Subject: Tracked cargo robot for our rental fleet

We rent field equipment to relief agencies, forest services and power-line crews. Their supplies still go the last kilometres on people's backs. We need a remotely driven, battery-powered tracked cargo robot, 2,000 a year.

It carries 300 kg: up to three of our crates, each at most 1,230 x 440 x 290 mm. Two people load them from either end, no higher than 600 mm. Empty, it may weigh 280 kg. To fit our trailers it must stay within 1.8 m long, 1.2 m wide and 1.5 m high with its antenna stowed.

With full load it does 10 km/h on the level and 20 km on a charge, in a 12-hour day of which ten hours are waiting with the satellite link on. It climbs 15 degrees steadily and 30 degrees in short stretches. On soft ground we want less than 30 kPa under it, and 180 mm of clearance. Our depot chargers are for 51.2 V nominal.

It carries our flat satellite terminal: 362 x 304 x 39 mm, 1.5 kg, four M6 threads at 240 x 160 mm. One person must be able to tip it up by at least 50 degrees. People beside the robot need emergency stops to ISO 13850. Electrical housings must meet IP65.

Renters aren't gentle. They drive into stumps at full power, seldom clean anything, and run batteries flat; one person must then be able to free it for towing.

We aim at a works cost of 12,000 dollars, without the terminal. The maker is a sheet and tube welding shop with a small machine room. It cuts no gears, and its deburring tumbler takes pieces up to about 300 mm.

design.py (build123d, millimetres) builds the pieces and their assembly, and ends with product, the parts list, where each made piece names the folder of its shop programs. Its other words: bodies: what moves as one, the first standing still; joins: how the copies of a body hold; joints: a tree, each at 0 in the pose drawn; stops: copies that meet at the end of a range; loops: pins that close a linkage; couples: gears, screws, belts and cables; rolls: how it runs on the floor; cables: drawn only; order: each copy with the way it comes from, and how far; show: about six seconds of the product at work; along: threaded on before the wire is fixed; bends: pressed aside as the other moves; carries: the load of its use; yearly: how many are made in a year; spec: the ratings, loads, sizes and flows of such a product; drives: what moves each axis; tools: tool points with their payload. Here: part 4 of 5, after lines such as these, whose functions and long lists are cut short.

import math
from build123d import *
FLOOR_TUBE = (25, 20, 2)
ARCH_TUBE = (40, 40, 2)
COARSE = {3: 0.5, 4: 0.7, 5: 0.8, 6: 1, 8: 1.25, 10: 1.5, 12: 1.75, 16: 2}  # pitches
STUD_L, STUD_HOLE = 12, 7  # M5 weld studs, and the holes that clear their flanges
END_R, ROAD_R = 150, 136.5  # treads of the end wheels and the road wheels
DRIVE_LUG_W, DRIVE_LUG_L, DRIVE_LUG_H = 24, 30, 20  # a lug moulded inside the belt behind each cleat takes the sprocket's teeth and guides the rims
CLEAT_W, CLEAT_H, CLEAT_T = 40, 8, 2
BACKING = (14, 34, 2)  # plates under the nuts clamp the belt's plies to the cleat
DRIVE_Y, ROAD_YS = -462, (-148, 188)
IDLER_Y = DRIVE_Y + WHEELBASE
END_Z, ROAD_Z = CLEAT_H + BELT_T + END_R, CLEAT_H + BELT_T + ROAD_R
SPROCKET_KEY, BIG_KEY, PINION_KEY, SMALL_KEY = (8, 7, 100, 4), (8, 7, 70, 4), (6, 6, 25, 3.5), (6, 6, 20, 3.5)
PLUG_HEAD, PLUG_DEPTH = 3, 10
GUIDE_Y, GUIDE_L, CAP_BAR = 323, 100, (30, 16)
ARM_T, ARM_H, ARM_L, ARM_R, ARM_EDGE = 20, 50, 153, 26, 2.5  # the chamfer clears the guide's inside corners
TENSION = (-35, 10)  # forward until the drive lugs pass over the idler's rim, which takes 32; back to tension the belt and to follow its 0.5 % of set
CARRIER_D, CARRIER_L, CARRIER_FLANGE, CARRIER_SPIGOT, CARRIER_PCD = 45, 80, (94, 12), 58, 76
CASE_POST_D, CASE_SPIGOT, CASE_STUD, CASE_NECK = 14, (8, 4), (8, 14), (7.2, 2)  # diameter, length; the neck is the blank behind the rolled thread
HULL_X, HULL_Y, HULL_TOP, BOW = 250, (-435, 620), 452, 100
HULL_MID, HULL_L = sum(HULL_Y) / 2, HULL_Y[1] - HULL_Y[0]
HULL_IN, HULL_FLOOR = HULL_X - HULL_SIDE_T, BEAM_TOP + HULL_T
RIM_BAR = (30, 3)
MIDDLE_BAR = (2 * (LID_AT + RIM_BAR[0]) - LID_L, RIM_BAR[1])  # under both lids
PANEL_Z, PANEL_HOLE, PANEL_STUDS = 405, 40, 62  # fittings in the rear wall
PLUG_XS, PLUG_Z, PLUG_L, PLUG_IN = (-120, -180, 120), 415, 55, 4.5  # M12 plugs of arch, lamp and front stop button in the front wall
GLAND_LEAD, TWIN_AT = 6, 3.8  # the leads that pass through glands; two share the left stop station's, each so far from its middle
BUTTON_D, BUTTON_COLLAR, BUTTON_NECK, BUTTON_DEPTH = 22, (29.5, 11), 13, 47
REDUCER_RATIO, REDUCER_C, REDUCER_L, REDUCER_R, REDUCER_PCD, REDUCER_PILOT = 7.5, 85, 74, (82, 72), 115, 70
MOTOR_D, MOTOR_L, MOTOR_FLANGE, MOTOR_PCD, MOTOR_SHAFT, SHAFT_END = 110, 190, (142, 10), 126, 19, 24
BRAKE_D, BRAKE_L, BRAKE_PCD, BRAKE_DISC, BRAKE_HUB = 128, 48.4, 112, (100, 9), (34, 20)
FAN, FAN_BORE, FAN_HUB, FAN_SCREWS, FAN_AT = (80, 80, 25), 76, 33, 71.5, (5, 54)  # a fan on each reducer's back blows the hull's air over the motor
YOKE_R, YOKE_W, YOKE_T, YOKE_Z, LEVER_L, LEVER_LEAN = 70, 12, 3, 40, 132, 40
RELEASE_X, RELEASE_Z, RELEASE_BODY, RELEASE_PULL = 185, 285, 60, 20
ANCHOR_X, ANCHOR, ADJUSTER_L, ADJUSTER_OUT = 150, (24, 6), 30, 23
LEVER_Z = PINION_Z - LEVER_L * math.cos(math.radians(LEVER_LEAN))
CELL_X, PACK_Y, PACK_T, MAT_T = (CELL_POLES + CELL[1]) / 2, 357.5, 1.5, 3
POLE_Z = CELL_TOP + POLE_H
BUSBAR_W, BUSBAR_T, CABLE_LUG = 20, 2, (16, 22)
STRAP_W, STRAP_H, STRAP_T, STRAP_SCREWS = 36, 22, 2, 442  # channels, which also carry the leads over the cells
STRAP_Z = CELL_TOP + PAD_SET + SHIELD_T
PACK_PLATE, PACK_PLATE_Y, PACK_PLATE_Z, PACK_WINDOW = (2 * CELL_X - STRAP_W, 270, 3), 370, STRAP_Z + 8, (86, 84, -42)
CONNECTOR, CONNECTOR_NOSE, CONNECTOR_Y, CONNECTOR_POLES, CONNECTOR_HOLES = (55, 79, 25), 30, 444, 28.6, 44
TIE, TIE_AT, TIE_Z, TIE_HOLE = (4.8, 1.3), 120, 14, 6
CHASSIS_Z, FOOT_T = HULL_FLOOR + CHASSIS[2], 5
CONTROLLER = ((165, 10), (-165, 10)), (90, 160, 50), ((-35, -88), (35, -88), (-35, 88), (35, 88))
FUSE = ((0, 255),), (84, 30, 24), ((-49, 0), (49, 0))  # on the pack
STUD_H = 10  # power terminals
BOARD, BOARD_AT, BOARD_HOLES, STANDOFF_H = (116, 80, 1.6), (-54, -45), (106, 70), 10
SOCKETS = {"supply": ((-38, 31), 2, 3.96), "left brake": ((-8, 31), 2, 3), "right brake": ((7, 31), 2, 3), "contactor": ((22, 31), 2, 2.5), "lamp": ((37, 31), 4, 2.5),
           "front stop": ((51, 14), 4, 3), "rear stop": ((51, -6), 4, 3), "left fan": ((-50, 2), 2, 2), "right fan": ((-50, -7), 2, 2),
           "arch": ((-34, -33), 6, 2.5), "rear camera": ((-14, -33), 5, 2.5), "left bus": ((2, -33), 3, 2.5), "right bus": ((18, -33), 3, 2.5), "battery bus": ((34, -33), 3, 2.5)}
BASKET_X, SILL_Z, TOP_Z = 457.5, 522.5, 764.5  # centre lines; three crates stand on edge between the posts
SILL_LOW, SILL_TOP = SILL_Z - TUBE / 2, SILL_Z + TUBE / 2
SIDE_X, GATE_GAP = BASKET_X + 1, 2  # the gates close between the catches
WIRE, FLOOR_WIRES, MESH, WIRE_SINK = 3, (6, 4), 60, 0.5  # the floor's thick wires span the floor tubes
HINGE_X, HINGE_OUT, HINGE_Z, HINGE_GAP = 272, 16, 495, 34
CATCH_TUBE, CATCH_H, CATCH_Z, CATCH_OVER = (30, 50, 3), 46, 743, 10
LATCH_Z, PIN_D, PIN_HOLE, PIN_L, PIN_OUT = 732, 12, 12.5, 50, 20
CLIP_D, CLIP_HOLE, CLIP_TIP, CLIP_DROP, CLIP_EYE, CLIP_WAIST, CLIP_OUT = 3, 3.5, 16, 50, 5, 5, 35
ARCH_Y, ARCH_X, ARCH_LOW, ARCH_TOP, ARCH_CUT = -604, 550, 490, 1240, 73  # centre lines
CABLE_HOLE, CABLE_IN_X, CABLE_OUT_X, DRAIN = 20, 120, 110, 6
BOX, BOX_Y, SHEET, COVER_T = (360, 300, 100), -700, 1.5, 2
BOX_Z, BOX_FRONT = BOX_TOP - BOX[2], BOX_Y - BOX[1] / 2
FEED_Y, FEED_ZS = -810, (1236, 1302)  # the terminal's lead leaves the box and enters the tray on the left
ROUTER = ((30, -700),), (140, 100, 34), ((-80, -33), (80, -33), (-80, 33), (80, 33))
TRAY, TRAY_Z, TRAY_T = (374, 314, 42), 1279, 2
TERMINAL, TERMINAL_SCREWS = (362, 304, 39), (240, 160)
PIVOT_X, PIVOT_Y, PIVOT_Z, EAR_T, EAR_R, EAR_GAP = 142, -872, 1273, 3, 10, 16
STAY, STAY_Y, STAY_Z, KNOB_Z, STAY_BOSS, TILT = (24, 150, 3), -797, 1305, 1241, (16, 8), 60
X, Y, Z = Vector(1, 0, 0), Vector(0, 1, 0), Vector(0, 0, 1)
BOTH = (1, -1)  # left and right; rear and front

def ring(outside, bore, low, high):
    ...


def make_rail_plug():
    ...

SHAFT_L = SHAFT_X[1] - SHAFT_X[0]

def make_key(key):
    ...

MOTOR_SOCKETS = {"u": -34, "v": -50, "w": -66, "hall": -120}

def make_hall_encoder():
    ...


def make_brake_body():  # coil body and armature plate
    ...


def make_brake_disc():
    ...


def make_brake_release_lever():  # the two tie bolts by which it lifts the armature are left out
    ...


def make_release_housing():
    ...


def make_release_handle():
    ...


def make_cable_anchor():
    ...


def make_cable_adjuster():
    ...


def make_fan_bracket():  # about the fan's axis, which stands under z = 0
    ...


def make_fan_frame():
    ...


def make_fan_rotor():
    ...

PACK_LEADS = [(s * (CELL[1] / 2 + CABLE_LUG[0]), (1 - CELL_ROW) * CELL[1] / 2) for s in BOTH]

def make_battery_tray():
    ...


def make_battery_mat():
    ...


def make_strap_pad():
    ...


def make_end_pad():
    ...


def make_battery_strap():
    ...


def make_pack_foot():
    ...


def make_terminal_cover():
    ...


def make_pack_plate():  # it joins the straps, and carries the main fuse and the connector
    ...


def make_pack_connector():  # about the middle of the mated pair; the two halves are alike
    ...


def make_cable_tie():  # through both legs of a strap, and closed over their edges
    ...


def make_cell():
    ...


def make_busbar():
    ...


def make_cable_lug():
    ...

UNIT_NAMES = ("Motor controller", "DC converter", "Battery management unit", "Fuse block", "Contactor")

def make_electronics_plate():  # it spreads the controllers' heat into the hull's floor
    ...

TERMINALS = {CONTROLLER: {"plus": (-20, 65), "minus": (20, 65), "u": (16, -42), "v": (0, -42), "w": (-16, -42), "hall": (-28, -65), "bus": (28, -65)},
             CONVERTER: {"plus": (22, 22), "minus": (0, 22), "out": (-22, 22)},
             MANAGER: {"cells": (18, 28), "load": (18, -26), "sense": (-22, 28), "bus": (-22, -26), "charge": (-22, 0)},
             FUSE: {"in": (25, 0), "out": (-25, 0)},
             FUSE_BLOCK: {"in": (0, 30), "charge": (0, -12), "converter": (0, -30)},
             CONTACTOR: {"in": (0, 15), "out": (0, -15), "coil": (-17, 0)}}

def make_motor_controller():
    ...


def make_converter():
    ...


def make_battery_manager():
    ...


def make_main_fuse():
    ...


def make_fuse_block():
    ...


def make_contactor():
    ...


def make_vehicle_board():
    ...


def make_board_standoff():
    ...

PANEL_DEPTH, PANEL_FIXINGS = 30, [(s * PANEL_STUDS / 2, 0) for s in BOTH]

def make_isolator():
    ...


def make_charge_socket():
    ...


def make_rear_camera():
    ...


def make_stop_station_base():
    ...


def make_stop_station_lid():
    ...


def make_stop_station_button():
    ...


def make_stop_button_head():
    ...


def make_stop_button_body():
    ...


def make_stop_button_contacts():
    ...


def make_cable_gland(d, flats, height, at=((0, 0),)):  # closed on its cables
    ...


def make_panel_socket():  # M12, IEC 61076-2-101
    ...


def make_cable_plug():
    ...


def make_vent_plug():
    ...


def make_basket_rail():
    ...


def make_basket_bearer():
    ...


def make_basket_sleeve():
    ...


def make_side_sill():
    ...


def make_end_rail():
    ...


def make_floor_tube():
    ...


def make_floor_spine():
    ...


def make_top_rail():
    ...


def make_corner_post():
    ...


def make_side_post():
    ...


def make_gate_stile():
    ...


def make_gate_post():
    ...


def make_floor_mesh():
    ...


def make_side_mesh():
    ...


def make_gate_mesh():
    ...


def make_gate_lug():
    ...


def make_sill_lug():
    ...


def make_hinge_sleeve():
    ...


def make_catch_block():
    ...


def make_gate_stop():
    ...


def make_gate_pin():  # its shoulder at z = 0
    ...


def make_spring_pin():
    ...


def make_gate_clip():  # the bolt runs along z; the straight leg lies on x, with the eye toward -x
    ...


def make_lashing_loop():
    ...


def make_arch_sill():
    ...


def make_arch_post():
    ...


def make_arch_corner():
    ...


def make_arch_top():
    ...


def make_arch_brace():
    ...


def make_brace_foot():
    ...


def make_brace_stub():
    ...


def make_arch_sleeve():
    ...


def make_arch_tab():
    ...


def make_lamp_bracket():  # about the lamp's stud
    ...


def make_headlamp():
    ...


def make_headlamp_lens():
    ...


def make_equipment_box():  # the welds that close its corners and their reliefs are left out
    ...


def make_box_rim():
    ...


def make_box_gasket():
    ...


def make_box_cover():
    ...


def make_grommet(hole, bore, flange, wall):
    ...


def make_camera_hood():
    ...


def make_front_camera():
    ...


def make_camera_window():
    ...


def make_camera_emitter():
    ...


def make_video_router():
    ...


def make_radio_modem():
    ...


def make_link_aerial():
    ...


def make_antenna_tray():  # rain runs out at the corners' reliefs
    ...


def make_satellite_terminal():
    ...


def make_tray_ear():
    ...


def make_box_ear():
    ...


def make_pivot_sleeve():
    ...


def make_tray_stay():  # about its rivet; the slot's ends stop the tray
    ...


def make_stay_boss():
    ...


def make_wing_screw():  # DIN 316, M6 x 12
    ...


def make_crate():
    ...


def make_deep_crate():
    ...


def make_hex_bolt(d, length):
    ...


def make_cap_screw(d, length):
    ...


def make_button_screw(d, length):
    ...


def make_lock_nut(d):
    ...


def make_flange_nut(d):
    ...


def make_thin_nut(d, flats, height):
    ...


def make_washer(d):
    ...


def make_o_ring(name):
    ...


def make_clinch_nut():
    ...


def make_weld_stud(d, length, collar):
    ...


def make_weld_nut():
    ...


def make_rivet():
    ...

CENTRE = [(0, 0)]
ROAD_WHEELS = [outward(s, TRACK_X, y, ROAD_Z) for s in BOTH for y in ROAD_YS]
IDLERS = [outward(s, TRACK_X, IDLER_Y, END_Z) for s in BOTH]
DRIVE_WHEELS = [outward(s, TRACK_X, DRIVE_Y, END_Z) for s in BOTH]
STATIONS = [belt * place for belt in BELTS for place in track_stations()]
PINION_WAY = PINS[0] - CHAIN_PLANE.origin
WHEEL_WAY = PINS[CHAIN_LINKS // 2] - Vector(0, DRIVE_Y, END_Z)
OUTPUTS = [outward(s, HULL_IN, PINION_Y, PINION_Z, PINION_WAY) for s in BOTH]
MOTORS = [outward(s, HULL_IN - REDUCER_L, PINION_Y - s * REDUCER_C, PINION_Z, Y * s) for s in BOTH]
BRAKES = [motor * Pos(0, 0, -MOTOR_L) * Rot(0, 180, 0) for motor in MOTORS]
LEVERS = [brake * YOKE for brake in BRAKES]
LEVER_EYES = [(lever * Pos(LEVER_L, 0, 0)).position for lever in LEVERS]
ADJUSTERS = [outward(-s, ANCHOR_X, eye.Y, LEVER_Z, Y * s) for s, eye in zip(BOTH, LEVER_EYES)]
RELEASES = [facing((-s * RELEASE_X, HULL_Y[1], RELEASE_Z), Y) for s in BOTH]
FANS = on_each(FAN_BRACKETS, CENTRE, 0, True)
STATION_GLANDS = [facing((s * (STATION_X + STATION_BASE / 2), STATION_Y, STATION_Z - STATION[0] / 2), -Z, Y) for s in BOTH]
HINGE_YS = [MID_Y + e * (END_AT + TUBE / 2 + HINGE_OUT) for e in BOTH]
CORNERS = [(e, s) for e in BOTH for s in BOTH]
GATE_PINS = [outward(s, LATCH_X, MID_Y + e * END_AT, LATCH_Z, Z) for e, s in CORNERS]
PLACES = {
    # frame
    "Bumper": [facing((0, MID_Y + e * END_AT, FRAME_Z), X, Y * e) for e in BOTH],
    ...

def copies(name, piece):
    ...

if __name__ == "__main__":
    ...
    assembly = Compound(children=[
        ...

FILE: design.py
        *copies("Motor Hall encoder", make_hall_encoder()),  # Motor Hall encoder
        *copies("Motor key", make_key(SMALL_KEY)),  # Motor key
        *copies("Motor screw, thread lock", make_cap_screw(8, 25)),  # Motor screw, thread lock
        *copies("Brake body", make_brake_body()),  # Brake body
        *copies("Brake disc", make_brake_disc()),  # Brake disc
        *copies("Brake screw, thread lock", make_cap_screw(6, 60)),  # Brake screw, thread lock
        *copies("Brake release lever", make_brake_release_lever()),  # Brake release lever
        *copies("Cable anchor", make_cable_anchor()),  # Cable anchor
        *copies("Cable adjuster", make_cable_adjuster()),  # Cable adjuster
        *copies("Release housing", make_release_housing()),  # Release housing
        *copies("Release handle", make_release_handle()),  # Release handle
        *copies("Fan bracket", make_fan_bracket()),  # Fan bracket
        *copies("Fan frame", make_fan_frame()),  # Fan frame
        *copies("Fan rotor", make_fan_rotor()),  # Fan rotor
        *copies("Fan screw, nylon patch", make_cap_screw(4, 30)),  # Fan screw, nylon patch
        *copies("Bracket screw, thread lock", make_cap_screw(6, 16)),  # Bracket screw, thread lock
        *copies("Battery tray", make_battery_tray()),  # Battery tray
        *copies("Battery mat", make_battery_mat()),  # Battery mat
        *copies("Clinch nut", make_clinch_nut()),  # Clinch nut
        *copies("Battery cell", make_cell()),  # Battery cell
        *copies("Busbar", make_busbar()),  # Busbar
        *copies("Cable lug", make_cable_lug()),  # Cable lug
        *copies("Terminal screw, thread lock", make_button_screw(6, 10)),  # Terminal screw, thread lock
        *copies("Strap pad", make_strap_pad()),  # Strap pad
        *copies("End pad", make_end_pad()),  # End pad
        *copies("Battery strap", make_battery_strap()),  # Battery strap
        *copies("Cable tie", make_cable_tie()),  # Cable tie
        *copies("Strap screw, thread lock", make_button_screw(6, 10)),  # Strap screw, thread lock
        *copies("Terminal cover", make_terminal_cover()),  # Terminal cover
        *copies("Pack foot", make_pack_foot()),  # Pack foot
        *copies("Pack plate", make_pack_plate()),  # Pack plate
        *copies("Pack connector", make_pack_connector()),  # Pack connector
        *copies("Pack nut", make_flange_nut(8)),  # Pack nut
        *copies("Connector screw, nylon patch", make_button_screw(5, 30)),  # Connector screw, nylon patch
        *copies("Fuse screw, nylon patch", make_cap_screw(4, 10)),  # Fuse screw, nylon patch
        *copies("Weld stud", make_weld_stud(8, 20, (11, 3))),  # Weld stud
        *copies("Electronics plate", make_electronics_plate()),  # Electronics plate
        *copies("Plate nut", make_flange_nut(8)),  # Plate nut
        *copies("Motor controller", make_motor_controller()),  # Motor controller
        *copies("DC converter", make_converter()),  # DC converter
        *copies("Battery management unit", make_battery_manager()),  # Battery management unit
        *copies("Main fuse", make_main_fuse()),  # Main fuse
        *copies("Fuse block", make_fuse_block()),  # Fuse block
        *copies("Contactor", make_contactor()),  # Contactor
        *copies("Unit screw, thread lock", make_cap_screw(4, 12)),  # Unit screw, thread lock
        *copies("Board standoff", make_board_standoff()),  # Board standoff
        *copies("Vehicle board", make_vehicle_board()),  # Vehicle board
        *copies("Board screw, thread lock", make_cap_screw(3, 6)),  # Board screw, thread lock
        *copies("Isolator switch", make_isolator()),  # Isolator switch
        *copies("Charge socket", make_charge_socket()),  # Charge socket
        *copies("Rear camera", make_rear_camera()),  # Rear camera
        *copies("Panel stud", make_weld_stud(5, STUD_L, (6.5, 1))),  # Panel stud
        *copies("Panel nut", make_flange_nut(5)),  # Panel nut
        *copies("Emergency stop base", make_stop_station_base()),  # Emergency stop base
        *copies("Emergency stop lid", make_stop_station_lid()),  # Emergency stop lid
        *copies("Emergency stop button", make_stop_station_button()),  # Emergency stop button
        *copies("Station screw, nylon patch", make_cap_screw(4, 8)),  # Station screw, nylon patch
        *copies("Station gland", make_cable_gland(20, 25, 27)),  # Station gland
        *copies("Twin gland", make_cable_gland(20, 25, 27, [(s * TWIN_AT, 0) for s in BOTH])),  # Twin gland
        *copies("Stop button body", make_stop_button_body()),  # Stop button body
        *copies("Stop button head", make_stop_button_head()),  # Stop button head
        *copies("Stop button contacts", make_stop_button_contacts()),  # Stop button contacts
        *copies("Stop button nut", ring(BUTTON_COLLAR[0], BUTTON_D, 0, 6)),  # Stop button nut
        *copies("Button O-ring", make_o_ring("Button")),  # Button O-ring
        *copies("Vent plug", make_vent_plug()),  # Vent plug
        *copies("Vent nut", make_thin_nut(20, 26, 6)),  # Vent nut
        *copies("Cable gland", make_cable_gland(12, 15, 21)),  # Cable gland
        *copies("Arch socket", make_panel_socket()),  # Arch socket
        *copies("Lamp socket", make_panel_socket()),  # Lamp socket
        *copies("Arch plug", make_cable_plug()),  # Arch plug
        *copies("Lamp plug", make_cable_plug()),  # Lamp plug
        *copies("Stop socket", make_panel_socket()),  # Stop socket
        *copies("Stop plug", make_cable_plug()),  # Stop plug
        *copies("Socket nut", make_thin_nut(16, 19, 3)),  # Socket nut
        *copies("Panel O-ring", make_o_ring("Panel")),  # Panel O-ring
        *copies("Socket O-ring", make_o_ring("Socket")),  # Socket O-ring
        *copies("Small O-ring", make_o_ring("Small")),  # Small O-ring
        *copies("Gland O-ring", make_o_ring("Gland")),  # Gland O-ring
        *copies("Gland nut", make_thin_nut(12, 18, 5)),  # Gland nut
        *copies("Basket rail", make_basket_rail()),  # Basket rail
        *copies("Basket sleeve", make_basket_sleeve()),  # Basket sleeve
        *copies("Rail plug", make_rail_plug()),  # Rail plug
        *copies("Mount bolt, thread lock", make_hex_bolt(10, 60)),  # Mount bolt, thread lock
        *copies("Mount washer", make_washer(10)),  # Mount washer
        *copies("Basket bearer", make_basket_bearer()),  # Basket bearer
        *copies("Side sill", make_side_sill()),  # Side sill
        *copies("End rail", make_end_rail()),  # End rail
        *copies("Floor tube", make_floor_tube()),  # Floor tube
        *copies("Floor spine", make_floor_spine()),  # Floor spine
        *copies("Floor mesh", make_floor_mesh()),  # Floor mesh
        *copies("Top rail", make_top_rail()),  # Top rail
        *copies("Corner post", make_corner_post()),  # Corner post
        *copies("Side post", make_side_post()),  # Side post
        *copies("Side mesh", make_side_mesh()),  # Side mesh
        *copies("Lashing loop", make_lashing_loop()),  # Lashing loop
        *copies("Sill lug", make_sill_lug()),  # Sill lug
        *copies("Gate stile", make_gate_stile()),  # Gate stile
        *copies("Gate post", make_gate_post()),  # Gate post
        *copies("Gate mesh", make_gate_mesh()),  # Gate mesh
        *copies("Gate lug", make_gate_lug()),  # Gate lug
        *copies("Hinge sleeve", make_hinge_sleeve()),  # Hinge sleeve
        *copies("Hinge bolt", make_hex_bolt(8, 65)),  # Hinge bolt
        *copies("Hinge nut", make_lock_nut(8)),  # Hinge nut
        *copies("Catch block", make_catch_block()),  # Catch block
        *copies("Gate stop", make_gate_stop()),  # Gate stop
        *copies("Gate pin", make_gate_pin()),  # Gate pin
        *copies("Spring pin", make_spring_pin()),  # Spring pin
        *copies("Gate clip", make_gate_clip()),  # Gate clip
        *copies("Arch sill", make_arch_sill()),  # Arch sill
        *copies("Arch post", make_arch_post()),  # Arch post
        *copies("Arch corner", make_arch_corner()),  # Arch corner
        *copies("Arch top", make_arch_top()),  # Arch top
        *copies("Arch brace", make_arch_brace()),  # Arch brace
        *copies("Brace foot", make_brace_foot()),  # Brace foot
        *copies("Brace stub", make_brace_stub()),  # Brace stub
        *copies("Arch sleeve", make_arch_sleeve()),  # Arch sleeve
        *copies("Arch tab", make_arch_tab()),  # Arch tab
        *copies("Arch bolt", make_hex_bolt(10, 60)),  # Arch bolt
        *copies("Brace bolt", make_hex_bolt(10, 80)),  # Brace bolt
        *copies("Arch nut", make_lock_nut(10)),  # Arch nut
        *copies("Arch grommet", make_grommet(CABLE_HOLE, 6.2, 23, ARCH_TUBE[2])),  # Arch grommet
        *copies("Lamp bracket", make_lamp_bracket()),  # Lamp bracket
        *copies("Headlamp", make_headlamp()),  # Headlamp
        *copies("Headlamp lens", make_headlamp_lens()),  # Headlamp lens
        *copies("Lamp nut", make_lock_nut(8)),  # Lamp nut
        *copies("Equipment box", make_equipment_box()),  # Equipment box
        *copies("Box rim", make_box_rim()),  # Box rim
        *copies("Cover weld nut", make_weld_nut()),  # Cover weld nut
        *copies("Box gasket", make_box_gasket()),  # Box gasket
        *copies("Box cover", make_box_cover()),  # Box cover
        *copies("Cover screw, thread lock", make_button_screw(6, 8)),  # Cover screw, thread lock
        *copies("Link aerial", make_link_aerial()),  # Link aerial
        *copies("Camera hood", make_camera_hood()),  # Camera hood
        *copies("Front camera", make_front_camera()),  # Front camera
        *copies("Camera O-ring", make_o_ring("Camera")),  # Camera O-ring
        *copies("Camera window", make_camera_window()),  # Camera window
        *copies("Camera emitter", make_camera_emitter()),  # Camera emitter
        *copies("Camera screw, thread lock", make_button_screw(4, 8)),  # Camera screw, thread lock
        *copies("Video router", make_video_router()),  # Video router
        *copies("Radio modem", make_radio_modem()),  # Radio modem
        *copies("Box screw, thread lock", make_button_screw(4, 8)),  # Box screw, thread lock
        *copies("Antenna tray", make_antenna_tray()),  # Antenna tray
        *copies("Satellite terminal", make_satellite_terminal()),  # Satellite terminal
        *copies("Antenna screw, nylon patch", make_button_screw(6, 10)),  # Antenna screw, nylon patch
        *copies("Tray grommet", make_grommet(CABLE_HOLE, 6.2, 23, TRAY_T)),  # Tray grommet
        *copies("Tray ear", make_tray_ear()),  # Tray ear
        *copies("Box ear", make_box_ear()),  # Box ear
        *copies("Pivot sleeve", make_pivot_sleeve()),  # Pivot sleeve
        *copies("Pivot bolt", make_hex_bolt(6, 40)),  # Pivot bolt
        *copies("Pivot nut", make_lock_nut(6)),  # Pivot nut
        *copies("Tray stay", make_tray_stay()),  # Tray stay
        *copies("Stay washer", make_washer(5)),  # Stay washer
        *copies("Stay rivet", make_rivet()),  # Stay rivet
        *copies("Stay boss", make_stay_boss()),  # Stay boss
        *copies("Clamp washer", make_washer(6)),  # Clamp washer
        *copies("Wing screw, nylon patch", make_wing_screw()),  # Wing screw, nylon patch
        *copies("Crate", make_crate()),  # Crate
        *copies("Deep crate", make_deep_crate()),  # Deep crate
    ])


# ================================================================ Product
def names(name, *numbers):
    return [f"{name}-{n}" for n in numbers or range(1, len(PLACES[name]) + 1)]


def share(name, k, of=2):
    """The k-th of equal shares of a piece's copies: those of one side, end or wheel."""
    count = len(PLACES[name]) // of
    return names(name)[k * count:(k + 1) * count]


def shares(k, *pieces, of=2):
    return [copy for name in pieces for copy in share(name, k, of)]


def joined(kind, name, other, *numbers):
    """Joins the copies of a piece, in equal runs, to the numbered copies of another."""
    numbers = numbers or range(1, len(PLACES[other]) + 1)
    return [[copy, f"{other}-{n}", kind] for k, n in enumerate(numbers) for copy in share(name, k, len(numbers))]


def weld(name, other, *numbers):
    return joined("weld", name, other, *numbers)


def way_of(copy):
    name, _, number = copy.rpartition("-")
    return tuple(round(v, 4) + 0 for v in PLACES[name][int(number) - 1].z_axis.direction)


def put(what, travel=40, way=None):
    """Steps that bring copies in from one way, or each from the way that it faces."""
    steps = {}
    for copy in names(what) if isinstance(what, str) else what:
        steps.setdefault(tuple(way) if way else way_of(copy), []).append(copy)
    return [{"put": group, "from": key, "travel": travel} for key, group in steps.items()]


def one_by_one(name, travel):
    return [step for copy in names(name) for step in put([copy], travel)]


def round_corner(what, travel, first):
    """Steps that bring copies in from the first way, and then from the way that each faces."""
    return [{"put": step["put"], "path": [Vector(step["from"]) * travel, first]} for step in put(what)]


def by_front_hatch(what, lift):
    return {"put": names(what), "path": [(0, 0, lift), (0, -80, 0), (0, 0, 250)]}


def inside_belt(name):
    """The plates or nuts of each cleat come in between an end wheel and a road wheel, and along the inside of the belt."""
    for k, station in enumerate(STATIONS):
        start = (station * Pos(0, 0, -12)).position
        level = END_Z + math.copysign(END_R - DRIVE_LUG_H - BACKING[1] / 2 - 8, start.Z - END_Z)
        window = (DRIVE_Y + ROAD_YS[0] if start.Y < 0 else IDLER_Y + ROAD_YS[1]) / 2
        corners = [station.position, start, Vector(start.X, min(max(start.Y, DRIVE_Y), IDLER_Y), level), Vector(start.X, window, level), Vector(2 * start.X, window, level)]
        yield {"put": share(name, k, len(STATIONS)), "path": [b - a for a, b in zip(corners, corners[1:])]}


def from_both(what, axis, travel=40):
    """The first half of the copies comes from +axis, the second from -axis."""
    what = names(what) if isinstance(what, str) else what
    return put(what[:len(what) // 2], travel, axis) + put(what[len(what) // 2:], travel, -axis)


def group(name, first, steps, way=None, travel=300, path=None):
    return [{"group": name, "steps": [{"put": first}, *steps]}, {"put": ["@" + name], **({"path": path} if path else {"from": way, "travel": travel})}]


def free_wheel(k):
    """The copies of road wheel or idler k: disc, rim, and the pairs on its axle."""
    discs = share("Road wheel disc", k, 4) if k < 4 else share("Idler disc", k - 4)
    rims = share("Road wheel rim", k, 4) if k < 4 else share("End wheel rim", k - 4, 4)
    return discs, rims, *[names(name, 2 * k + 1, 2 * k + 2) for name in ("Wheel bearing inner ring", "Wheel bearing outer ring", "Axle spacer", "Axle washer")]


def wheel_steps(k):
    discs, rims, inner, outer, spacers, _ = free_wheel(k)
    return [*put(discs[:1]), *put(share("Wheel rib", k, 6), 80, way_of(discs[1])), *put(discs[1:]), *put(rims), *put([inner[1], outer[1]]), *put(names("Bearing spacer", k + 1), 90), *put([inner[0], outer[0]]), *put(names("Wheel axle", k + 1), 130), *put(spacers)]


def case_steps(k, side):
    """One chain case is welded on the bench, and goes into the frame's jig from below."""
    out = X * BOTH[k]
    return group(side + " chain case", share("Chain case wall", k), [*put(share("Chain case post", k)), *put(share("Chain skid", k), 60, -out), *put(share("Chain case stay", k), 40, out)], -Z)


def side_steps(k, side):
    """Idler, sprocket, shaft and chain wheel of one side."""
    out, n = X * BOTH[k], k + 1
    return [
        *group(side + " idler", names("Wheel hub", k + 5), [*wheel_steps(k + 4), *from_both(share("Tension arm", k), out), *put(free_wheel(k + 4)[5]), *put(share("Idler bolt, thread lock", k), 50)], Y),
        *group(side + " sprocket", names("Drive hub", n), [*put(names("Track sprocket", n), 70), *from_both(share("Sprocket rib", k), out, 60), *put(share("Drive wheel disc", k)), *put(share("End wheel rim", k + 2, 4))], -Y),
        *group(side + " shaft", names("Drive shaft", n), put(names("Sprocket key", n), 10, WHEEL_WAY.normalized()), out, SHAFT_L),
        *round_corner(share("Axle spacer", k + 6, 8), CARRIER_L + 62, Y * -300), *round_corner(shares(k, "Flange bearing housing", "Flange bearing outer ring", "Flange bearing inner ring"), CARRIER_L + 42, Y * -300),
        *put(share("Flange bearing bolt, thread lock", k), 100), *put(share("Hub set screw, thread lock", k), 15),
        *put(names("Chain wheel key", n), 10, WHEEL_WAY.normalized()),
        *group(side + " chain wheel", names("Chain wheel hub", n), [*put(names("Chain wheel", n), 20, out), *put(share("Chain wheel screw, thread lock", k), 25)], path=[out * -(CARRIER_L + 8), Y * -300])]


def drive_steps(k, side):
    s, n = BOTH[k], k + 1
    motor = group(side + " motor", shares(k, "Motor housing", "Motor stator", "Motor rotor", "Motor bearing", "Motor Hall encoder"), put(share("Motor key", k), 10, Y * s), X * -s, 40)
    reducer = shares(k, "Reducer case", "Reducer output gear", "Reducer input pinion", "Reducer output bearing", "Reducer input bearing", "Reducer shaft seal")
    bench = [*motor, *put(share("Motor screw, thread lock", k), 30), *put(shares(k, "Brake body", "Brake disc", "Brake release lever")), *put(share("Brake screw, thread lock", k), 65),
             *group(side + " fan", share("Fan bracket", k), [*put(shares(k, "Fan frame", "Fan rotor")), *put(share("Fan screw, nylon patch", k))], Y * s, 100), *put(share("Bracket screw, thread lock", k), 20),
             *put(names("Pinion key", n), 10, PINION_WAY.normalized()), *put(names("Chain pinion", n), 30, X * s), *put(share("Pinion set screw, thread lock", k), 15), *put(names("Reducer O-ring", n), 60)]
    return [*group(side + " drive", reducer, bench, path=[(-81 * s, 0, 0), (0, 25, 0), (0, 0, 200)]), *round_corner(share("Reducer washer", k), 25, Z * 200), *round_corner(share("Reducer bolt, thread lock", k), 25, Z * 200)]

SIDES, ENDS = list(enumerate(("left", "right"))), list(enumerate(("rear", "front")))
ROAD_NAMES = [f"{side} {place} road wheel" for _, side in SIDES for place in ("front", "rear")]
PIN_NAMES = [f"{end} {side} pin" for _, end in ENDS for _, side in SIDES]
CLIP_NAMES = [f"{end} {side} clip" for _, end in ENDS for _, side in SIDES]
JACK_NAMES = [f"{side} {place} tension screw" for _, side in SIDES for place in ("outer", "inner")]
FLANKS = [f"{side.title()} chassis side-1" for _, side in SIDES]
HULL_STUDS, BOX_STUDS = names("Panel stud")[:6], names("Panel stud")[6:]

ORDER = [
    # the frame and hull are welded in a jig
    {"put": ["Hull tub-1"]}, *put("Weld stud"), *put(HULL_STUDS), *put("Cable anchor", 40, Z), *from_both("Hull side", X), *put("Jack block"), *put("Tow eye", 40, Y),
    *put("Long rim bar", 40, Z), *put("Cross rim bar", 40, Z), *put("Middle rim bar", 40, Z), *put("Lid weld nut"), *put("Hull bearer", 40, -Z), *from_both("Frame cross tube", Y),
    *from_both(names("Track beam", 2, 4), X), *put("Beam tie"), *from_both(names("Track beam", 1, 3), X), *put("Frame post"), *put("Post cap", 40, Z), *from_both("Bumper arm", X), *from_both("Bumper", Y),
    *put("Bearing plate", 40, -Z), *[step for k, side in SIDES for step in case_steps(k, side)],
    *put("Bulkhead", 40, Z), *[step for k, side in SIDES for step in group(side + " chassis side", [FLANKS[k]], put(share("Hood weld nut", k), 10), X * BOTH[k], 120)],
    *put("Rear tie", 50, Z), *put("Bumper diagonal", 40, Z), *put("Chain guard"), *put("Wheel hanger", 40, -Z), *put("Tension guide", 40, -Z), *put("Guide cap", 40, -Y),
    *put("Stop weld nut"), *put(names("Beam plug", 1, 3, 5, 7), 15), *put(names("Beam plug", 2, 4, 6, 8), PLUG_DEPTH + 1),
    # running gear
    *[step for k, name in enumerate(ROAD_NAMES) for step in (*group(name, names("Wheel hub", k + 1), wheel_steps(k), -Z), *put(free_wheel(k)[5]), *put(share("Axle bolt, thread lock", k, 4)))],
    *[step for k, side in SIDES for step in side_steps(k, side)], *put("Shaft end plate"), *put("Shaft bolt, thread lock"), *put("Stop screw, thread lock", 15),
    *[step for n in range(1, 5) for step in group(JACK_NAMES[n - 1], names("Tension screw", n), put(names("Tension lock nut", n), 50, Y), path=[Y * -55, Z * -100])],
    # drives
    *round_corner("Cable adjuster", 20, Z * 250), by_front_hatch("Electronics plate", 20), by_front_hatch("Plate nut", 15),
    *[by_front_hatch(name, 15) for name in UNIT_NAMES[::-1]], by_front_hatch("Unit screw, thread lock", 90), *[step for k, side in SIDES for step in drive_steps(k, side)],
    *[step for k, side in SIDES for step in group(side + " chain jack", share("Chain jack screw", k), put(share("Chain jack lock nut", k), 50, Z), -Z, 90)],
    {"put": names("Roller chain"), "in_place": "wound"}, *put("Chain hatch"), *put("Hatch screw, thread lock", 12), *put("Pinion hood"), *put("Hood screw, thread lock", 15),
    *[{"put": share("Chain case cover", k), "path": [X * -BOTH[k] * (CASE_STUD[1] + 2), Z * -200]} for k, _ in SIDES], *round_corner("Chain case nut", CASE_STUD[1], Z * -200),
    # tracks: the cleats are bolted on at the bench, and each endless track is walked on from the side with its idler forward
    {"put": names("Track belt"), "in_place": "wound"}, *put("Track cleat", CLEAT_H), *put("Cleat screw", 22), *inside_belt("Backing plate"), *inside_belt("Cleat nut"),
    *put(names("Socket O-ring", 5, 6)), *[step for k in (0, 1) for step in put(shares(k, "Release housing", "Release handle"), 70)], *round_corner(names("Socket nut", 5, 6), 70, Z * 200),
    # the pack is built and tested on the bench
    *group("battery pack", ["Battery tray-1"], [
        *from_both("Pack foot", X), *put("Clinch nut", 10), *put("Battery mat", 130), *put("End pad", 130, Z), *one_by_one("Battery cell", 130), *put("Busbar"), *put("Cable lug"), *put("Terminal screw, thread lock", 15),
        *group("hold-down", ["Pack plate-1"], [*from_both("Battery strap", X), *put("Terminal cover", 40, -Z), *put("Strap pad", 40, -Z)], Z), *put("Strap screw, thread lock", 20),
        *put("Main fuse"), *put("Fuse screw, nylon patch"), *put(["Pack connector-1"]), *put(names("Connector screw, nylon patch", 2, 4))], Z),
    *put("Pack nut", 20), *put(["Pack connector-2"], CONNECTOR_NOSE + 2, Y), *put(names("Connector screw, nylon patch", 1, 3)),
    # electronics and wall fittings
    *put("Board standoff", 10), *put("Vehicle board"), *put("Board screw, thread lock", 10),
    *put([*names("Panel O-ring", 1, 2, 3), "Gland O-ring-1"]), *put(names("Socket O-ring")[:4]),
    *put(["Isolator switch-1", "Charge socket-1", "Rear camera-1", "Vent plug-1", "Arch socket-1", "Lamp socket-1", *names("Stop socket")]),
    *put(names("Panel nut")[:6], 35), *round_corner(["Vent nut-1", *names("Socket nut")[:4]], 35, Z * 100),
    {"put": names("Cable tie"), "in_place": "tied"},
    *put("Lid gasket"), *put("Hull lid"), *put("Lid screw, thread lock", 20),
    # the basket, with its gates and the arch, goes on as one; four bolts and four plugs free it again for work under the lids
    *group("basket", ["Side sill-1"], [
        *put("Floor tube", 40, -X), *put(["Side sill-2"], 40, -X), *from_both(names("End rail", 1, 2), Y), *put("Floor spine", 40, -Z), *put("Arch tab", 40, -Z), *put("Floor mesh"),
        *put("Basket rail", 40, -Z), *put("Basket bearer", 50, -Z), *put(names("Arch sleeve")[3:], 50, -Z), *put("Basket sleeve"),
        *put("Corner post"), *put("Side post"), *put("Top rail", 40, Z), *from_both(names("Side mesh", 1, 3, 2, 4), X), *put("Station plate"), *put("Lashing loop"),
        *from_both("Sill lug", Y), *from_both(names("Catch block", 1, 3, 2, 4), X), *put("Gate stop"), *put("Rail plug", 15),
        *group("arch", ["Arch sill-1"], [
            *from_both("Arch post", X), *put("Arch corner", 40, Z), *put("Arch top", 40, Z), *put("Arch brace", 40, Y), *put("Brace foot", 40, -Z), *put("Brace stub", 50, -Z),
            *put(names("Arch sleeve")[:3], 50), *put("Lamp bracket", 40, -Z), *put("Equipment box", 60, -Z), *put(BOX_STUDS, 20), *put("Box rim"), *put("Cover weld nut"), *put("Camera hood"), *put("Box ear", 40, -Y), *put("Stay boss"), *put("Arch grommet", 10),
            *put(["Headlamp-1", "Headlamp lens-1"], 20), *put("Lamp nut", 20), *put("Camera O-ring", 60),
            *put(["Front camera-1", "Camera window-1", *names("Camera emitter")], 60), *round_corner("Camera screw, thread lock", 40, Z * 150), *round_corner(["Panel O-ring-4"], 35, Z * 150), *round_corner("Radio modem", 35, Z * 150),
            *put("Box screw, thread lock", 12),
            *put(["Gland O-ring-2", "Button O-ring-1", *names("Small O-ring")]), *put(["Vent plug-2", "Cable gland-1", "Link aerial-1"]), *put(["Stop button body-1", "Stop button head-1"]),
            *round_corner(["Vent nut-2", "Gland nut-2", "Stop button nut-1"], 90, Z * 150), {"put": names("Stop button contacts"), "path": [Y * -90, Z * 150]}, *round_corner(["Gland nut-1"], 40, Y * 40 + Z * 150),
            *put("Video router", 30), *put(names("Panel nut")[6:], 20), *put("Box gasket"), *put("Box cover"), *put("Cover screw, thread lock", 12),
            *group("antenna", ["Antenna tray-1"], [*put("Tray ear", 40, -Y), *from_both("Pivot sleeve", X), *put("Stay washer"), *put("Tray stay"), *put("Stay rivet", 15), *put("Tray grommet", 10), *put("Satellite terminal", 50), *put("Antenna screw, nylon patch", 15)], Z, 150),
            *put("Pivot bolt", 45), *put("Pivot nut", 15), *put("Clamp washer"), *put("Wing screw, nylon patch", 20)], path=[(0, 0, -35), (0, -400, 0)]),
        *put("Arch bolt", 65), *put("Brace bolt", 85), *put(["Arch nut-3"], 20),
        *[{"put": names("Arch nut", n), "path": [(0, 0, 20), (40 * s, 0, 0), (0, 80, 0)]} for n, s in enumerate(BOTH, 1)],
        *[step for k, end in ENDS for step in group(end + " gate", names("End rail", 3 + 2 * k), [
            *from_both(share("Gate stile", k), X), *put(share("Gate post", k)), *put(names("End rail", 4 + 2 * k), 40, Z), *put(share("Gate mesh", k)),
            *put(share("Gate lug", k), 40, Y * BOTH[k]), *from_both(share("Hinge sleeve", k), X, 50)], Y * BOTH[k], 80)],
        *[step for k, side in SIDES for step in group(side + " stop station", names("Emergency stop base", k + 1), [*put(names("Gland O-ring", k + 3)), *put(("Twin gland", "Station gland")[k])], X * BOTH[k], 60)],
        *put("Station screw, nylon patch", 35), *put(names("Emergency stop lid") + names("Emergency stop button")),
        *put("Hinge bolt", 70), *put("Hinge nut", 20), *[{"put": names("Gate pin", n), "path": [X * s * (PIN_L + 2), Y * e * 100]} for n, (e, s) in enumerate(CORNERS, 1)],
        *put("Spring pin", CATCH_H), *put("Gate clip", CLIP_OUT, -Z)], Z),
    *put("Mount washer"), *put("Mount bolt, thread lock", 90), *put("Arch plug", 12), *put("Lamp plug", 12), *put("Stop plug", 12),
    # the deep crate comes down beside the equipment box, and is then moved to the middle
    {"put": names("Deep crate"), "path": [(0, 0, 20), (280, 66, 0), (0, 0, 240)]}, {"put": names("Crate"), "path": [(0, 0, 20), (0, 66, 0), (0, 0, 240)]}]


def rim_bar_under(place):
    x, y, _ = place.position
    if abs(x) > HULL_X - RIM_BAR[0]:
        return f"Long rim bar-{1 + (x < 0)}"
    return "Middle rim bar-1" if abs(y - HULL_MID) < MIDDLE_BAR[0] else f"Cross rim bar-{1 + (y < 0)}"


# MIG welds, but for the mesh (tacked at the wires' ends and crossings), the weld nuts (projection welded) and the studs.
# The seams of hull and equipment box run all round and are tested for leaks; no bead is drawn
JOINS = [
    *[j for n in (1, 2) for j in weld("Basket bearer", "Basket rail", n) + weld("Floor tube", "Basket rail", n) + weld("Hull bearer", "Track beam", 2 * n) + weld("Cross rim bar", "Long rim bar", n) + weld("Floor tube", "Side sill", n)],
    *weld("Bumper arm", "Bumper", 1, 2, 1, 2), *weld("Bumper arm", "Frame cross tube", 1, 2, 1, 2), *weld("Bulkhead", "Hull side"), *weld("Bulkhead", "Hull bearer", 2, 3, 2, 3),
    *[[other, FLANKS[k], "weld"] for k, _ in SIDES for other in shares(k, "Hull side", "Bumper arm", "Bulkhead", "Hood weld nut") + names("Track beam", 2 * k + 2) + names("Frame cross tube")],
    *weld("Frame post", "Frame cross tube"), *weld("Frame post", "Hull tub"), *weld("Post cap", "Frame post"), *[j for tie in ("Beam tie", "Rear tie") for j in weld(tie, "Track beam", 1, 3) + weld(tie, "Track beam", 2, 4)],
    *weld("Bumper diagonal", "Bumper", 2), *weld("Bumper diagonal", "Frame cross tube", 2), *weld("Chain guard", "Bumper arm", 2, 4), *weld("Chain guard", "Bumper", 2),
    *weld("Wheel hanger", "Track beam", 1, 2, 1, 2, 3, 4, 3, 4), *weld("Bearing plate", "Track beam"), *weld("Tension guide", "Track beam"), *weld("Guide cap", "Tension guide"),
    *[j for name in ("Chain skid", "Chain case stay", "Chain case post") for j in weld(name, "Chain case wall")],
    *weld("Chain case wall", "Track beam", 2, 4), *weld("Chain case stay", "Bearing plate", 2, 4), *weld("Chain skid", "Hull bearer", 1), *weld("Chain skid", "Chain case post", 1, 4),
    *weld("Tow eye", "Hull side"), *weld("Tow eye", "Hull tub"), *weld("Stop weld nut", "Tension guide"),
    *weld("Station plate", "Side sill"), *weld("Station plate", "Top rail"),
    *weld("Jack block", "Hull side"), *weld("Pack foot", "Battery tray"), *weld("Battery strap", "Pack plate"),
    *[j for name in ("Hull side", "Hull bearer", "Frame cross tube", "Cable anchor", "Weld stud") for j in weld(name, "Hull tub")],
    *weld("Long rim bar", "Hull side"), *weld("Long rim bar", "Hull tub"), *weld("Cross rim bar", "Hull tub"), *weld("Long rim bar", "Middle rim bar"), *weld("Cover weld nut", "Box rim"),
    *[[nut, rim_bar_under(place), "weld"] for nut, place in zip(names("Lid weld nut"), PLACES["Lid weld nut"])],
    *[[wall, stud, "weld"] for studs, wall in ((HULL_STUDS, "Hull tub-1"), (BOX_STUDS, "Equipment box-1")) for stud in studs],
    *[[rib_copy, disc, "weld"] for k in range(6) for disc in free_wheel(k)[0] for rib_copy in share("Wheel rib", k, 6)],
    *weld("Sprocket rib", "Drive wheel disc"), *weld("Sprocket rib", "Track sprocket"),
    *weld("Road wheel disc", "Wheel hub", 1, 2, 3, 4), *weld("Road wheel disc", "Road wheel rim"), *weld("Idler disc", "Wheel hub", 5, 6), *weld("Idler disc", "End wheel rim", 1, 2, 3, 4),
    *weld("Drive wheel disc", "Drive hub"), *weld("Drive wheel disc", "End wheel rim", 5, 6, 7, 8), *weld("Track sprocket", "Drive hub"),
    *weld("Side sill", "End rail", 1), *weld("Side sill", "End rail", 2), *weld("Floor spine", "End rail", 2), *weld("Floor spine", "Floor tube", 5), *weld("Arch tab", "Floor spine"),
    *weld("Floor tube", "Floor mesh"), *weld("Floor mesh", "End rail", 1), *weld("Floor mesh", "End rail", 2),
    *weld("Basket rail", "End rail", 1),
    *[j for rail in ("Side sill", "Top rail") for j in weld("Corner post", rail, 1, 2, 1, 2) + weld("Side mesh", rail, 1, 2, 1, 2) + weld("Side post", rail)],
    *weld("Lashing loop", "Top rail", 1, 2, 1, 2), *weld("Sill lug", "End rail", 1, 2),
    *[j for name in ("Gate stile", "Gate post", "Gate mesh") for j in weld(name, "End rail", 3, 5) + weld(name, "End rail", 4, 6)],
    *weld("Gate lug", "End rail", 3, 5), *weld("Catch block", "Corner post"), *weld("Gate stop", "Corner post"),
    *weld("Basket sleeve", "Side sill"),
    *[[sleeve, holder, "weld"] for sleeve, holder in zip(names("Arch sleeve"), names("Brace stub") + names("Arch sill") + names("Basket bearer", 1, 1, 2, 2))],
    *weld("Arch post", "Arch sill"), *weld("Arch corner", "Arch post"), *weld("Arch corner", "Arch top"), *weld("Arch brace", "Arch post"), *weld("Arch brace", "Brace foot"),
    *weld("Brace foot", "Brace stub"), *weld("Lamp bracket", "Arch sill"), *weld("Tray ear", "Antenna tray"),
    *[j for name in ("Arch top", "Box rim", "Camera hood", "Box ear", "Stay boss") for j in weld(name, "Equipment box")],
    *joined("press", "Wheel bearing outer ring", "Wheel hub"), *joined("press", "Clinch nut", "Battery tray"), *joined("press", "Spring pin", "Gate pin"),
    *joined("press", "Beam plug", "Track beam"), *joined("press", "Rail plug", "Basket rail"),  # the ribs that grip are left off
    *joined("tie", "Cable tie", "Battery strap"),
    # self-adhesive sheet
    *joined("glue", "Battery mat", "Battery tray"), *joined("glue", "End pad", "Battery tray"), *joined("glue", "Strap pad", "Terminal cover"), *joined("glue", "Battery strap", "Terminal cover"),
    *joined("glue", "Lid gasket", "Hull lid"), *joined("glue", "Box gasket", "Box cover"),
    ["Crate-1", "Floor mesh-1", "rests"], ["Deep crate-1", "Floor mesh-1", "rests"], ["Crate-2", "Floor mesh-1", "rests"]]

BODIES = {"frame": ["Hull tub-1"]}
JOINTS, STOPS, COUPLES = [], [], []


def joint(name, kind, at, axis, members, on="frame", **more):
    BODIES[name] = members
    JOINTS.append({"name": name, "type": kind, "on": on, "moves": name, "at": at, "axis": axis, **more})


def wheel_body(k):
    discs, rims, _, outer, *_ = free_wheel(k)
    return names("Wheel hub", k + 1) + discs + share("Wheel rib", k, 6) + rims + outer


JACK_BACK, JACK_OUT = (round(travel) / COARSE[16] * 360 for travel in (TENSION[0], GUIDE_Y - CAP_BAR[1] + ARM_L - IDLER_Y - 2))
GATE_SWING = 191
# a tension screw also goes 10 further in, pushing its arm, while its lock nut is run back to stay at the cap
for k, side in SIDES:
    sprocket, pinion, rotor, slide, idler = (f"{side} {part}" for part in ("sprocket", "pinion", "rotor", "tension", "idler"))
    rim, belt, jacks = f"End wheel rim-{5 + 3 * k}", f"Track belt-{k + 1}", JACK_NAMES[2 * k:2 * k + 2]
    joint(sprocket, "hinge", DRIVE_WHEELS[k].position, X, share("End wheel rim", k + 2, 4) + share("Axle spacer", k + 6, 8) + shares(
        k, "Drive shaft", "Drive hub", "Track sprocket", "Drive wheel disc", "Sprocket rib", "Hub set screw, thread lock", "Sprocket key", "Chain wheel key", "Flange bearing inner ring",
        "Chain wheel hub", "Chain wheel", "Chain wheel screw, thread lock", "Shaft end plate", "Shaft bolt, thread lock"))
    joint(pinion, "hinge", OUTPUTS[k].position, X, shares(k, "Reducer output gear", "Chain pinion", "Pinion key", "Pinion set screw, thread lock"))
    joint(rotor, "hinge", MOTORS[k].position, X, shares(k, "Motor rotor", "Reducer input pinion", "Motor key", "Brake disc"))
    handle, lever, swing = side + " release handle", side + " release lever", math.degrees(1 / LEVER_L)
    joint(handle, "slide", RELEASES[k].position, Y, share("Release handle", k), range=[0, RELEASE_PULL], holds_by=shares(k, "Release handle", "Release housing"))
    joint(lever, "hinge", LEVERS[k].position, -LEVERS[k].y_axis.direction, share("Brake release lever", k), range=[0, swing * RELEASE_PULL])
    COUPLES.append({"follows": lever, "drive": handle, "ratio": swing, "cable": True})
    for n, jack in enumerate(jacks, 2 * k):
        joint(jack, "screw", PLACES["Guide cap"][n].position, Y, shares(n, "Tension screw", "Tension lock nut", of=4), pitch=COARSE[16], range=[JACK_OUT, 0], comes_out=True)
    _, _, inner, _, spacers, washers = free_wheel(k + 4)
    joint(slide, "slide", IDLERS[k].position, Y, shares(k, "Tension arm", "Idler bolt, thread lock") + shares(k + 4, "Wheel axle", "Bearing spacer", of=6) + inner + spacers + washers,
          range=TENSION, after={jack: JACK_BACK for jack in jacks})
    # the taut belt ends the idler's travel; the rear stop is met only with a belt that has stretched or is off
    STOPS += [{"joint": slide, "at": end, "between": [f"Tension arm-{2 * k + 1}", f"Stop screw, thread lock-{2 * k + 1}"]} for end in TENSION]
    joint(idler, "hinge", IDLERS[k].position, X, wheel_body(k + 4), slide)
    for n in (2 * k, 2 * k + 1):
        joint(ROAD_NAMES[n], "hinge", ROAD_WHEELS[n].position, X, wheel_body(n))
        COUPLES.append({"follows": ROAD_NAMES[n], "drive": sprocket, "between": [f"Road wheel rim-{2 * n + 1 + k}", rim], "belt": belt})
    COUPLES += [{"follows": idler, "drive": sprocket, "between": [f"End wheel rim-{1 + 3 * k}", rim], "belt": belt},
                {"follows": pinion, "drive": sprocket, "between": shares(k, "Chain pinion", "Chain wheel"), "belt": f"Roller chain-{k + 1}"},
                {"follows": rotor, "drive": pinion, "ratio": -REDUCER_RATIO, "between": shares(k, "Reducer input pinion", "Reducer output gear"), "unit": True}]
for k, (name, clip) in enumerate(zip(PIN_NAMES, CLIP_NAMES)):
    joint(clip, "slide", PLACES["Gate clip"][k].position, -Z, share("Gate clip", k, 4), range=[0, CLIP_OUT], comes_out=True, holds_by=shares(k, "Gate clip", "Gate pin", of=4))
    joint(name, "slide", GATE_PINS[k].position, X * CORNERS[k][1], shares(k, "Gate pin", "Spring pin", of=4), range=[0, PIN_OUT], after={clip: CLIP_OUT})
    STOPS += [{"joint": name, "at": at, "between": shares(k, piece, "Catch block", of=4)} for at, piece in ((0, "Gate pin"), (PIN_OUT, "Spring pin"))]
for k, end in ENDS:
    joint(end + " gate", "hinge", (0, HINGE_YS[k], HINGE_Z), X * -BOTH[k], names("End rail", 3 + 2 * k, 4 + 2 * k) + shares(k, "Gate stile", "Gate post", "Gate mesh", "Gate lug"),
          range=[0, GATE_SWING], holds_by="hand", after={name: out for both, out in ((CLIP_NAMES, CLIP_OUT), (PIN_NAMES, PIN_OUT)) for name in both[2 * k:2 * k + 2]})
    STOPS += [{"joint": end + " gate", "at": GATE_SWING, "between": shares(k, "Gate post", "Bumper")},
              {"joint": end + " gate", "at": 0, "between": shares(2 * k, "Gate stile", "Gate stop", of=4)}]
joint("antenna tilt", "hinge", (0, PIVOT_Y, PIVOT_Z), X, shares(0, "Antenna tray", "Satellite terminal", "Antenna screw, nylon patch", "Tray grommet", "Tray ear", "Stay washer", "Stay rivet", of=1),
      range=[0, TILT], holds_by=["Clamp washer-1", "Tray stay-1"])
joint("stay", "hinge", PLACES["Tray stay"][0].position, X, ["Tray stay-1"], "antenna tilt")
STOPS += [{"joint": "antenna tilt", "at": angle, "between": ["Tray stay-1", "Wing screw, nylon patch-1"]} for angle in (0, TILT)]


def lead(d, colour, *corners, bend=3.4):
    """A cable along straight runs between the corners, each bent at so many diameters."""
    points = [Vector(p) for p in corners]
    ways = [(b - a).normalized() for a, b in zip(points, points[1:])]
    through = [(points[0], ways[0])]
    for corner, a, b in zip(points[1:], ways, ways[1:]):
        back = bend * d * math.tan(math.radians(a.get_angle(b)) / 2)
        through += [(corner - a * back, a), (corner + b * back, b)]
    return {"d": d, "finish": colour + " rubber", "through": [["frame", point, way] for point, way in through + [(points[-1], ways[-1])]]}


def terminal(unit, name, k=0):
    return Vector(*unit[0][k], PACK_PLATE_Z if unit == FUSE else CHASSIS_Z) + Vector(*TERMINALS[unit][name], unit[1][2] + STUD_H)


def socket(name):
    return Vector(*BOARD_AT, CHASSIS_Z + STANDOFF_H) + Vector(*SOCKETS[name][0], BOARD[2])


def down_to(point, z):
    """The last two corners of a cable that runs at height z and drops onto a terminal."""
    return [(point.X, point.Y, z), point]


def bridge(d, colour, start, end, z):
    return lead(d, colour, *down_to(start, z)[::-1], *down_to(end, z))


def along_strap(d, colour, s, lane, end, *start):
    """A lead from the rear wall that crosses the cells in one of the two straps."""
    x, z = s * CELL_X + lane, STRAP_Z + STRAP_T + 6
    return lead(d, colour, *start, (x, PACK_Y + TIE_AT + 25, z), (x, PACK_Y - STRAP_SCREWS / 2 - 22, z), *down_to(end, z))


def behind(x, reach=22, dz=0):
    """The first two corners of a lead that leaves a fitting in the rear wall."""
    return [(x, HULL_Y[1] - PANEL_DEPTH - out, PANEL_Z + dz) for out in (0, reach)]


def pack_pole(k):
    return Vector(*PACK_LEADS[k], POLE_Z + CABLE_LUG[1]) + Y * PACK_Y


def from_connector(s, e, reach=20):
    """The first two corners of a lead that leaves a pole of the pack's connector, to the rear or the front."""
    return [(s * CONNECTOR_POLES / 2, CONNECTOR_Y + e * (CONNECTOR[1] - CONNECTOR_NOSE / 2 + out), PACK_PLATE_Z + CONNECTOR[2] / 2) for out in (0, reach)]


def motor_leads(k, side):
    outlets = {name: (MOTORS[k] * Pos(0, MOTOR_D / 2 + 6, z)).position for name, z in MOTOR_SOCKETS.items()}
    coil, fan = (BRAKES[k] * Pos(0, BRAKE_D / 2, 24)).position, (FANS[k] * Pos(FAN[0] / 2 - 8, 0, FAN[2] / 2)).position + Z * FAN[1] / 2
    return [*[bridge(PHASE_D, "orange", outlets[a], terminal(CONTROLLER, b, k), TOP_RUN) for a, b in zip("uvw", "uvw"[::BOTH[k]])],
            bridge(SIGNAL_D, "grey", outlets["hall"], terminal(CONTROLLER, "hall", k), HIGH_RUN + 6),
            bridge(SIGNAL_D, "blue", coil, socket(side + " brake"), TOP_RUN), bridge(3, "black", fan, socket(side + " fan"), HIGH_RUN - 2)]


def release_cable(k, side):
    """The sheath from the rear wall to the anchor, and the wire in it from the handle to the lever."""
    start, end, lane = RELEASES[k].position - Y * RELEASE_BODY, (ADJUSTERS[k] * Pos(0, 0, ADJUSTER_OUT)).position, -BOTH[k] * (HULL_IN - 16)
    sheath = lead(5, "black", start, start - Y * 30, (lane, PACK_Y, LEVER_Z), (lane, end.Y, LEVER_Z), end, bend=11)
    return [sheath, {"d": 2, "finish": "stainless steel", "through": [[side + " release handle", start + Y * 12, -Y], *sheath["through"], [side + " release lever", LEVER_EYES[k], X * BOTH[k]]]}]


def to_plug(k, d, name, lane):
    """From the board to a socket in the front wall, over the motors."""
    x, z = PLUG_XS[k], HIGH_RUN + 4
    return lead(d, "black", *down_to(socket(name), z)[::-1], (lane, -130, z), (lane, -345, z), (x, -400, PLUG_Z), (x, HULL_Y[0] + 15, PLUG_Z))


def from_plug(k):
    return [(PLUG_XS[k], HULL_Y[0] + PLUG_IN - PLUG_L - out, PLUG_Z) for out in (0, 20)]


def up_arch(k, s, *end):
    """From a plug in the front wall, up inside a post, into the box."""
    return lead(6, "black", *from_plug(k), (s * CABLE_IN_X, -555, ARCH_LOW), (s * CABLE_IN_X, ARCH_Y, ARCH_LOW), (s * ARCH_X, ARCH_Y, ARCH_LOW), (s * ARCH_X, ARCH_Y, ARCH_TOP - ARCH_CUT),
                (s * (ARCH_X - ARCH_CUT), ARCH_Y, ARCH_TOP), (s * CABLE_OUT_X, ARCH_Y, ARCH_TOP), (s * CABLE_OUT_X, ARCH_Y - 50, ARCH_TOP), *end)


def stop_link():  # from the left stop station to the right one, under the sills and over the rails
    left, right = [gland.position + Y * at + Z * 16 for gland, at in zip(STATION_GLANDS, (-TWIN_AT, 0))]
    under, over = SILL_LOW - 10, SILL_LOW + FLOOR_TUBE[1] / 2
    return lead(GLAND_LEAD, "black", left, (left.X, left.Y, under), (BASKET_X - 22, left.Y, under), (BASKET_X - 60, left.Y, over),
                (60 - BASKET_X, right.Y, over), (22 - BASKET_X, right.Y, under), (right.X, right.Y, under), right)


def lanyard(k):  # a cord from the clip's eye to the lowest wire of the side mesh; its knots are left off
    (e, s), eye = CORNERS[k], (PLACES["Gate clip"][k] * Pos(-CLIP_DROP - CLIP_EYE, CLIP_EYE, 0)).position
    wire = Vector(s * (SIDE_X - 3), eye.Y - e * 80, (TOP_Z + SILL_Z) / 2 - MESH)
    return {"d": 3, "finish": "#77705f plastic", "through": [[CLIP_NAMES[k], eye, -Z], ["frame", ((2 * eye.X + wire.X) / 3, eye.Y - e * 50, wire.Z - 10), (wire - eye).project_to_plane(Plane.XY).normalized()],
                                                              ["frame", wire, (Z - X * s - Y * e).normalized()]]}


TRUNK_D, POWER_D, PHASE_D, SIGNAL_D = 10, 8, 7, 4  # 35, 25, 16 and 2.5 mm2
LOW_RUN, HIGH_RUN, TOP_RUN = 335, 430, 446
ROUTER_Z, (ROUTER_X, ROUTER_Y) = BOX_Z + 20, ROUTER[0][0]
FEED_X, FEED_BACK = BOX[0] / 2 + 42, FEED_Y + 25
# the terminal's lead makes a loop beside the box, long enough for the tray's whole tilt
ANTENNA_LEAD = lead(GLAND_LEAD, "black", (ROUTER_X + 50, ROUTER_Y - ROUTER[1][1] / 2, ROUTER_Z), (ROUTER_X + 50, FEED_Y + 20, ROUTER_Z), (150, FEED_Y, FEED_ZS[0]), (FEED_X, FEED_Y, FEED_ZS[0]), (FEED_X, FEED_BACK, FEED_ZS[0]))
ANTENNA_LEAD["through"] += [["frame", (FEED_X, FEED_BACK + 50, sum(FEED_ZS) / 2), Z]] + [
    ["antenna tilt", *rest] for _, *rest in lead(GLAND_LEAD, "black", (FEED_X, FEED_BACK, FEED_ZS[1]), (FEED_X, FEED_Y, FEED_ZS[1]), (TERMINAL[0] / 2 - 24, FEED_Y, FEED_ZS[1]))["through"]]

OLIVE, ZINC, BLACK_ZINC, BLACK = "#24251d paint", "zinc steel", "blackened steel", "black plastic"  # the blackening is a black passivation on zinc plate


def made(material, finish, *pieces):
    return {name: {"folder": name.lower().replace(" ", "_"), "material": material, "finish": finish} for name in pieces}


def standard(part, *pieces, finish=ZINC):
    return {name: {"bought": part, "finish": finish} for name in pieces}


def bought(what, material, finish, grams, *threads, **more):
    return {"bought": what, "material": material, "finish": finish, "grams": grams, **({"threads": sum(threads, [])} if threads else {}), **more}


def thread(d, start, end, at=CENTRE, male=False, pitch=None):
    return [{"male": male, "d": d, "pitch": pitch or COARSE[d], "from": [x, y, start], "to": [x, y, end]} for x, y in at]


MOTOR = "brushless motor 48 V 3000 W, 8 N m at 3600 rpm, 24 N m peak, to 4500 rpm, with Hall encoder and thermistor"
REDUCER = "spur gear reducer 7.5:1, centres 85, 140 N m"
BRAKE = "spring-applied brake 16 N m with hand release, 24 V, holding at 8 W after pull-in, bore 19, 128 x 48.4"
RELEASE = "sealed control cable 1.1 m with turn-to-lock T-handle, bulkhead M16 x 1.5"
COOLING_FAN = "axial fan 80 x 80 x 25, 24 V 3 W, 64 m3/h, ball bearings, closed corners"
FLANGE_BEARING = "flanged bearing unit UCF205, shaft 25, bolts 70 apart"
STOP_BUTTON = "emergency stop station 68 x 68, 40 mm head, 2 NC, IP65"
PANEL_BUTTON = "emergency stop button 22 mm, 40 mm head, twist release, 2 NC, IP65"
FRONT_EYE = "day and night network camera 24 V 5 W, IP67"
WORK_LAMP = "LED headlamp 24 V 10 W, IP67, M8 stud"
PLUG_KINDS = (("Arch", "A, 8 pins, 30 V, 2 A"), ("Lamp", "A, 4 pins, 4 A"), ("Stop", "B, 4 pins, 4 A"))

product = {
    "name": "Tracked cargo ground robot",
    "yearly": 2000,
    "pieces": {
        **made("structural steel S355", OLIVE, "Track beam", "Beam tie", "Rear tie", "Jack block", "Hull bearer", "Wheel hanger", "Bearing plate", "Tension guide", "Guide cap", "Tension arm", "Tow eye",
               "Track sprocket", "Wheel hub", "Drive hub", "Floor tube", "Floor spine", "Bumper", "Bumper arm", "Frame cross tube", "Frame post", "Post cap", "Basket rail", "Basket bearer", "Lashing loop",
               "Road wheel disc", "Idler disc", "Drive wheel disc", "Wheel rib", "Sprocket rib"),
        **made("mild steel S235", OLIVE, "Bumper diagonal", "Chain guard", "Chain hatch", "Pinion hood", "Left chassis side", "Right chassis side", "Bulkhead", "Station plate",
               "Hull tub", "Hull side", "Long rim bar", "Cross rim bar", "Middle rim bar", "Battery tray", "Battery strap", "Pack foot", "Pack plate", "Cable anchor", "Fan bracket",
               "Road wheel rim", "End wheel rim", "Side sill", "End rail", "Top rail", "Corner post", "Side post", "Sill lug",
               "Gate stile", "Gate post", "Gate lug", "Gate stop", "Catch block", "Basket sleeve", "Arch sleeve",
               "Arch sill", "Arch post", "Arch corner", "Arch top", "Arch brace", "Brace foot", "Brace stub", "Arch tab", "Lamp bracket",
               "Equipment box", "Box rim", "Camera hood", "Antenna tray", "Tray ear", "Box ear", "Tray stay", "Stay boss"),
        **made("structural steel S355", "#34363c paint", "Track cleat"),
        **made("mild steel S235", ZINC, "Bearing spacer", "Axle spacer", "Pivot sleeve", "Backing plate"),
        **made("mild steel S235", BLACK_ZINC, "Hinge sleeve"),
        **made("structural steel S355", ZINC, "Shaft end plate"),
        **made("stainless steel 303", "stainless steel", "Gate pin"),
        **made("steel C45", BLACK_ZINC, "Wheel axle", "Chain wheel hub"),
        **made("alloy steel 42CrMo4", ZINC, "Drive shaft"),
        **made("rubber NR", "black rubber", "Track belt"),
        **made("rubber EPDM", "black rubber", "Battery mat"),
        **made("PC V0", BLACK, "Terminal cover"),
        **made("foam", "black rubber", "Lid gasket", "Box gasket", "Strap pad", "End pad"),
        **made("copper", "tin plated", "Busbar"),
        **made("aluminium 5052-H32", OLIVE, "Hull lid", "Box cover"),
        **made("aluminium 5052-H32", "aluminium", "Electronics plate"),
        **made("FR4", "green", "Vehicle board"),
        **made("structural steel S355", OLIVE, "Chain skid", "Chain case wall", "Chain case stay"),
        **made("mild steel S235", OLIVE, "Chain case cover"),
        **made("cold-heading steel C10C", OLIVE, "Chain case post"),
        **{f"Wheel bearing {part} ring": {"bought": "BEARING 6205"} for part in ("inner", "outer")},  # to be ordered as 6205-2RS C3
        **standard("ISO7380 M4x8", "Hatch screw, thread lock", "Camera screw, thread lock", "Box screw, thread lock"),
        **standard("ISO7380 M5x20", "Cleat screw"),
        **standard("ISO7380 M5x30", "Connector screw, nylon patch"),
        **standard("ISO7380 M6x8", "Lid screw, thread lock", "Cover screw, thread lock"),
        **standard("ISO7380 M6x10", "Antenna screw, nylon patch", "Terminal screw, thread lock", "Strap screw, thread lock"),
        **standard("ISO7380 M6x12", "Hood screw, thread lock", finish=BLACK_ZINC),
        **standard("ISO4762 M3x6", "Board screw, thread lock"),
        **standard("ISO4762 M4x8", "Station screw, nylon patch"),
        **standard("ISO4762 M4x12", "Unit screw, thread lock"),
        **standard("ISO4762 M4x10", "Fuse screw, nylon patch"),
        **standard("ISO4762 M4x30", "Fan screw, nylon patch"),
        **standard("ISO4762 M6x16", "Bracket screw, thread lock"),
        **standard("ISO4762 M6x20", "Stop screw, thread lock"),
        **standard("ISO4762 M6x60", "Brake screw, thread lock"),
        **standard("ISO4762 M8x20", "Chain wheel screw, thread lock"),
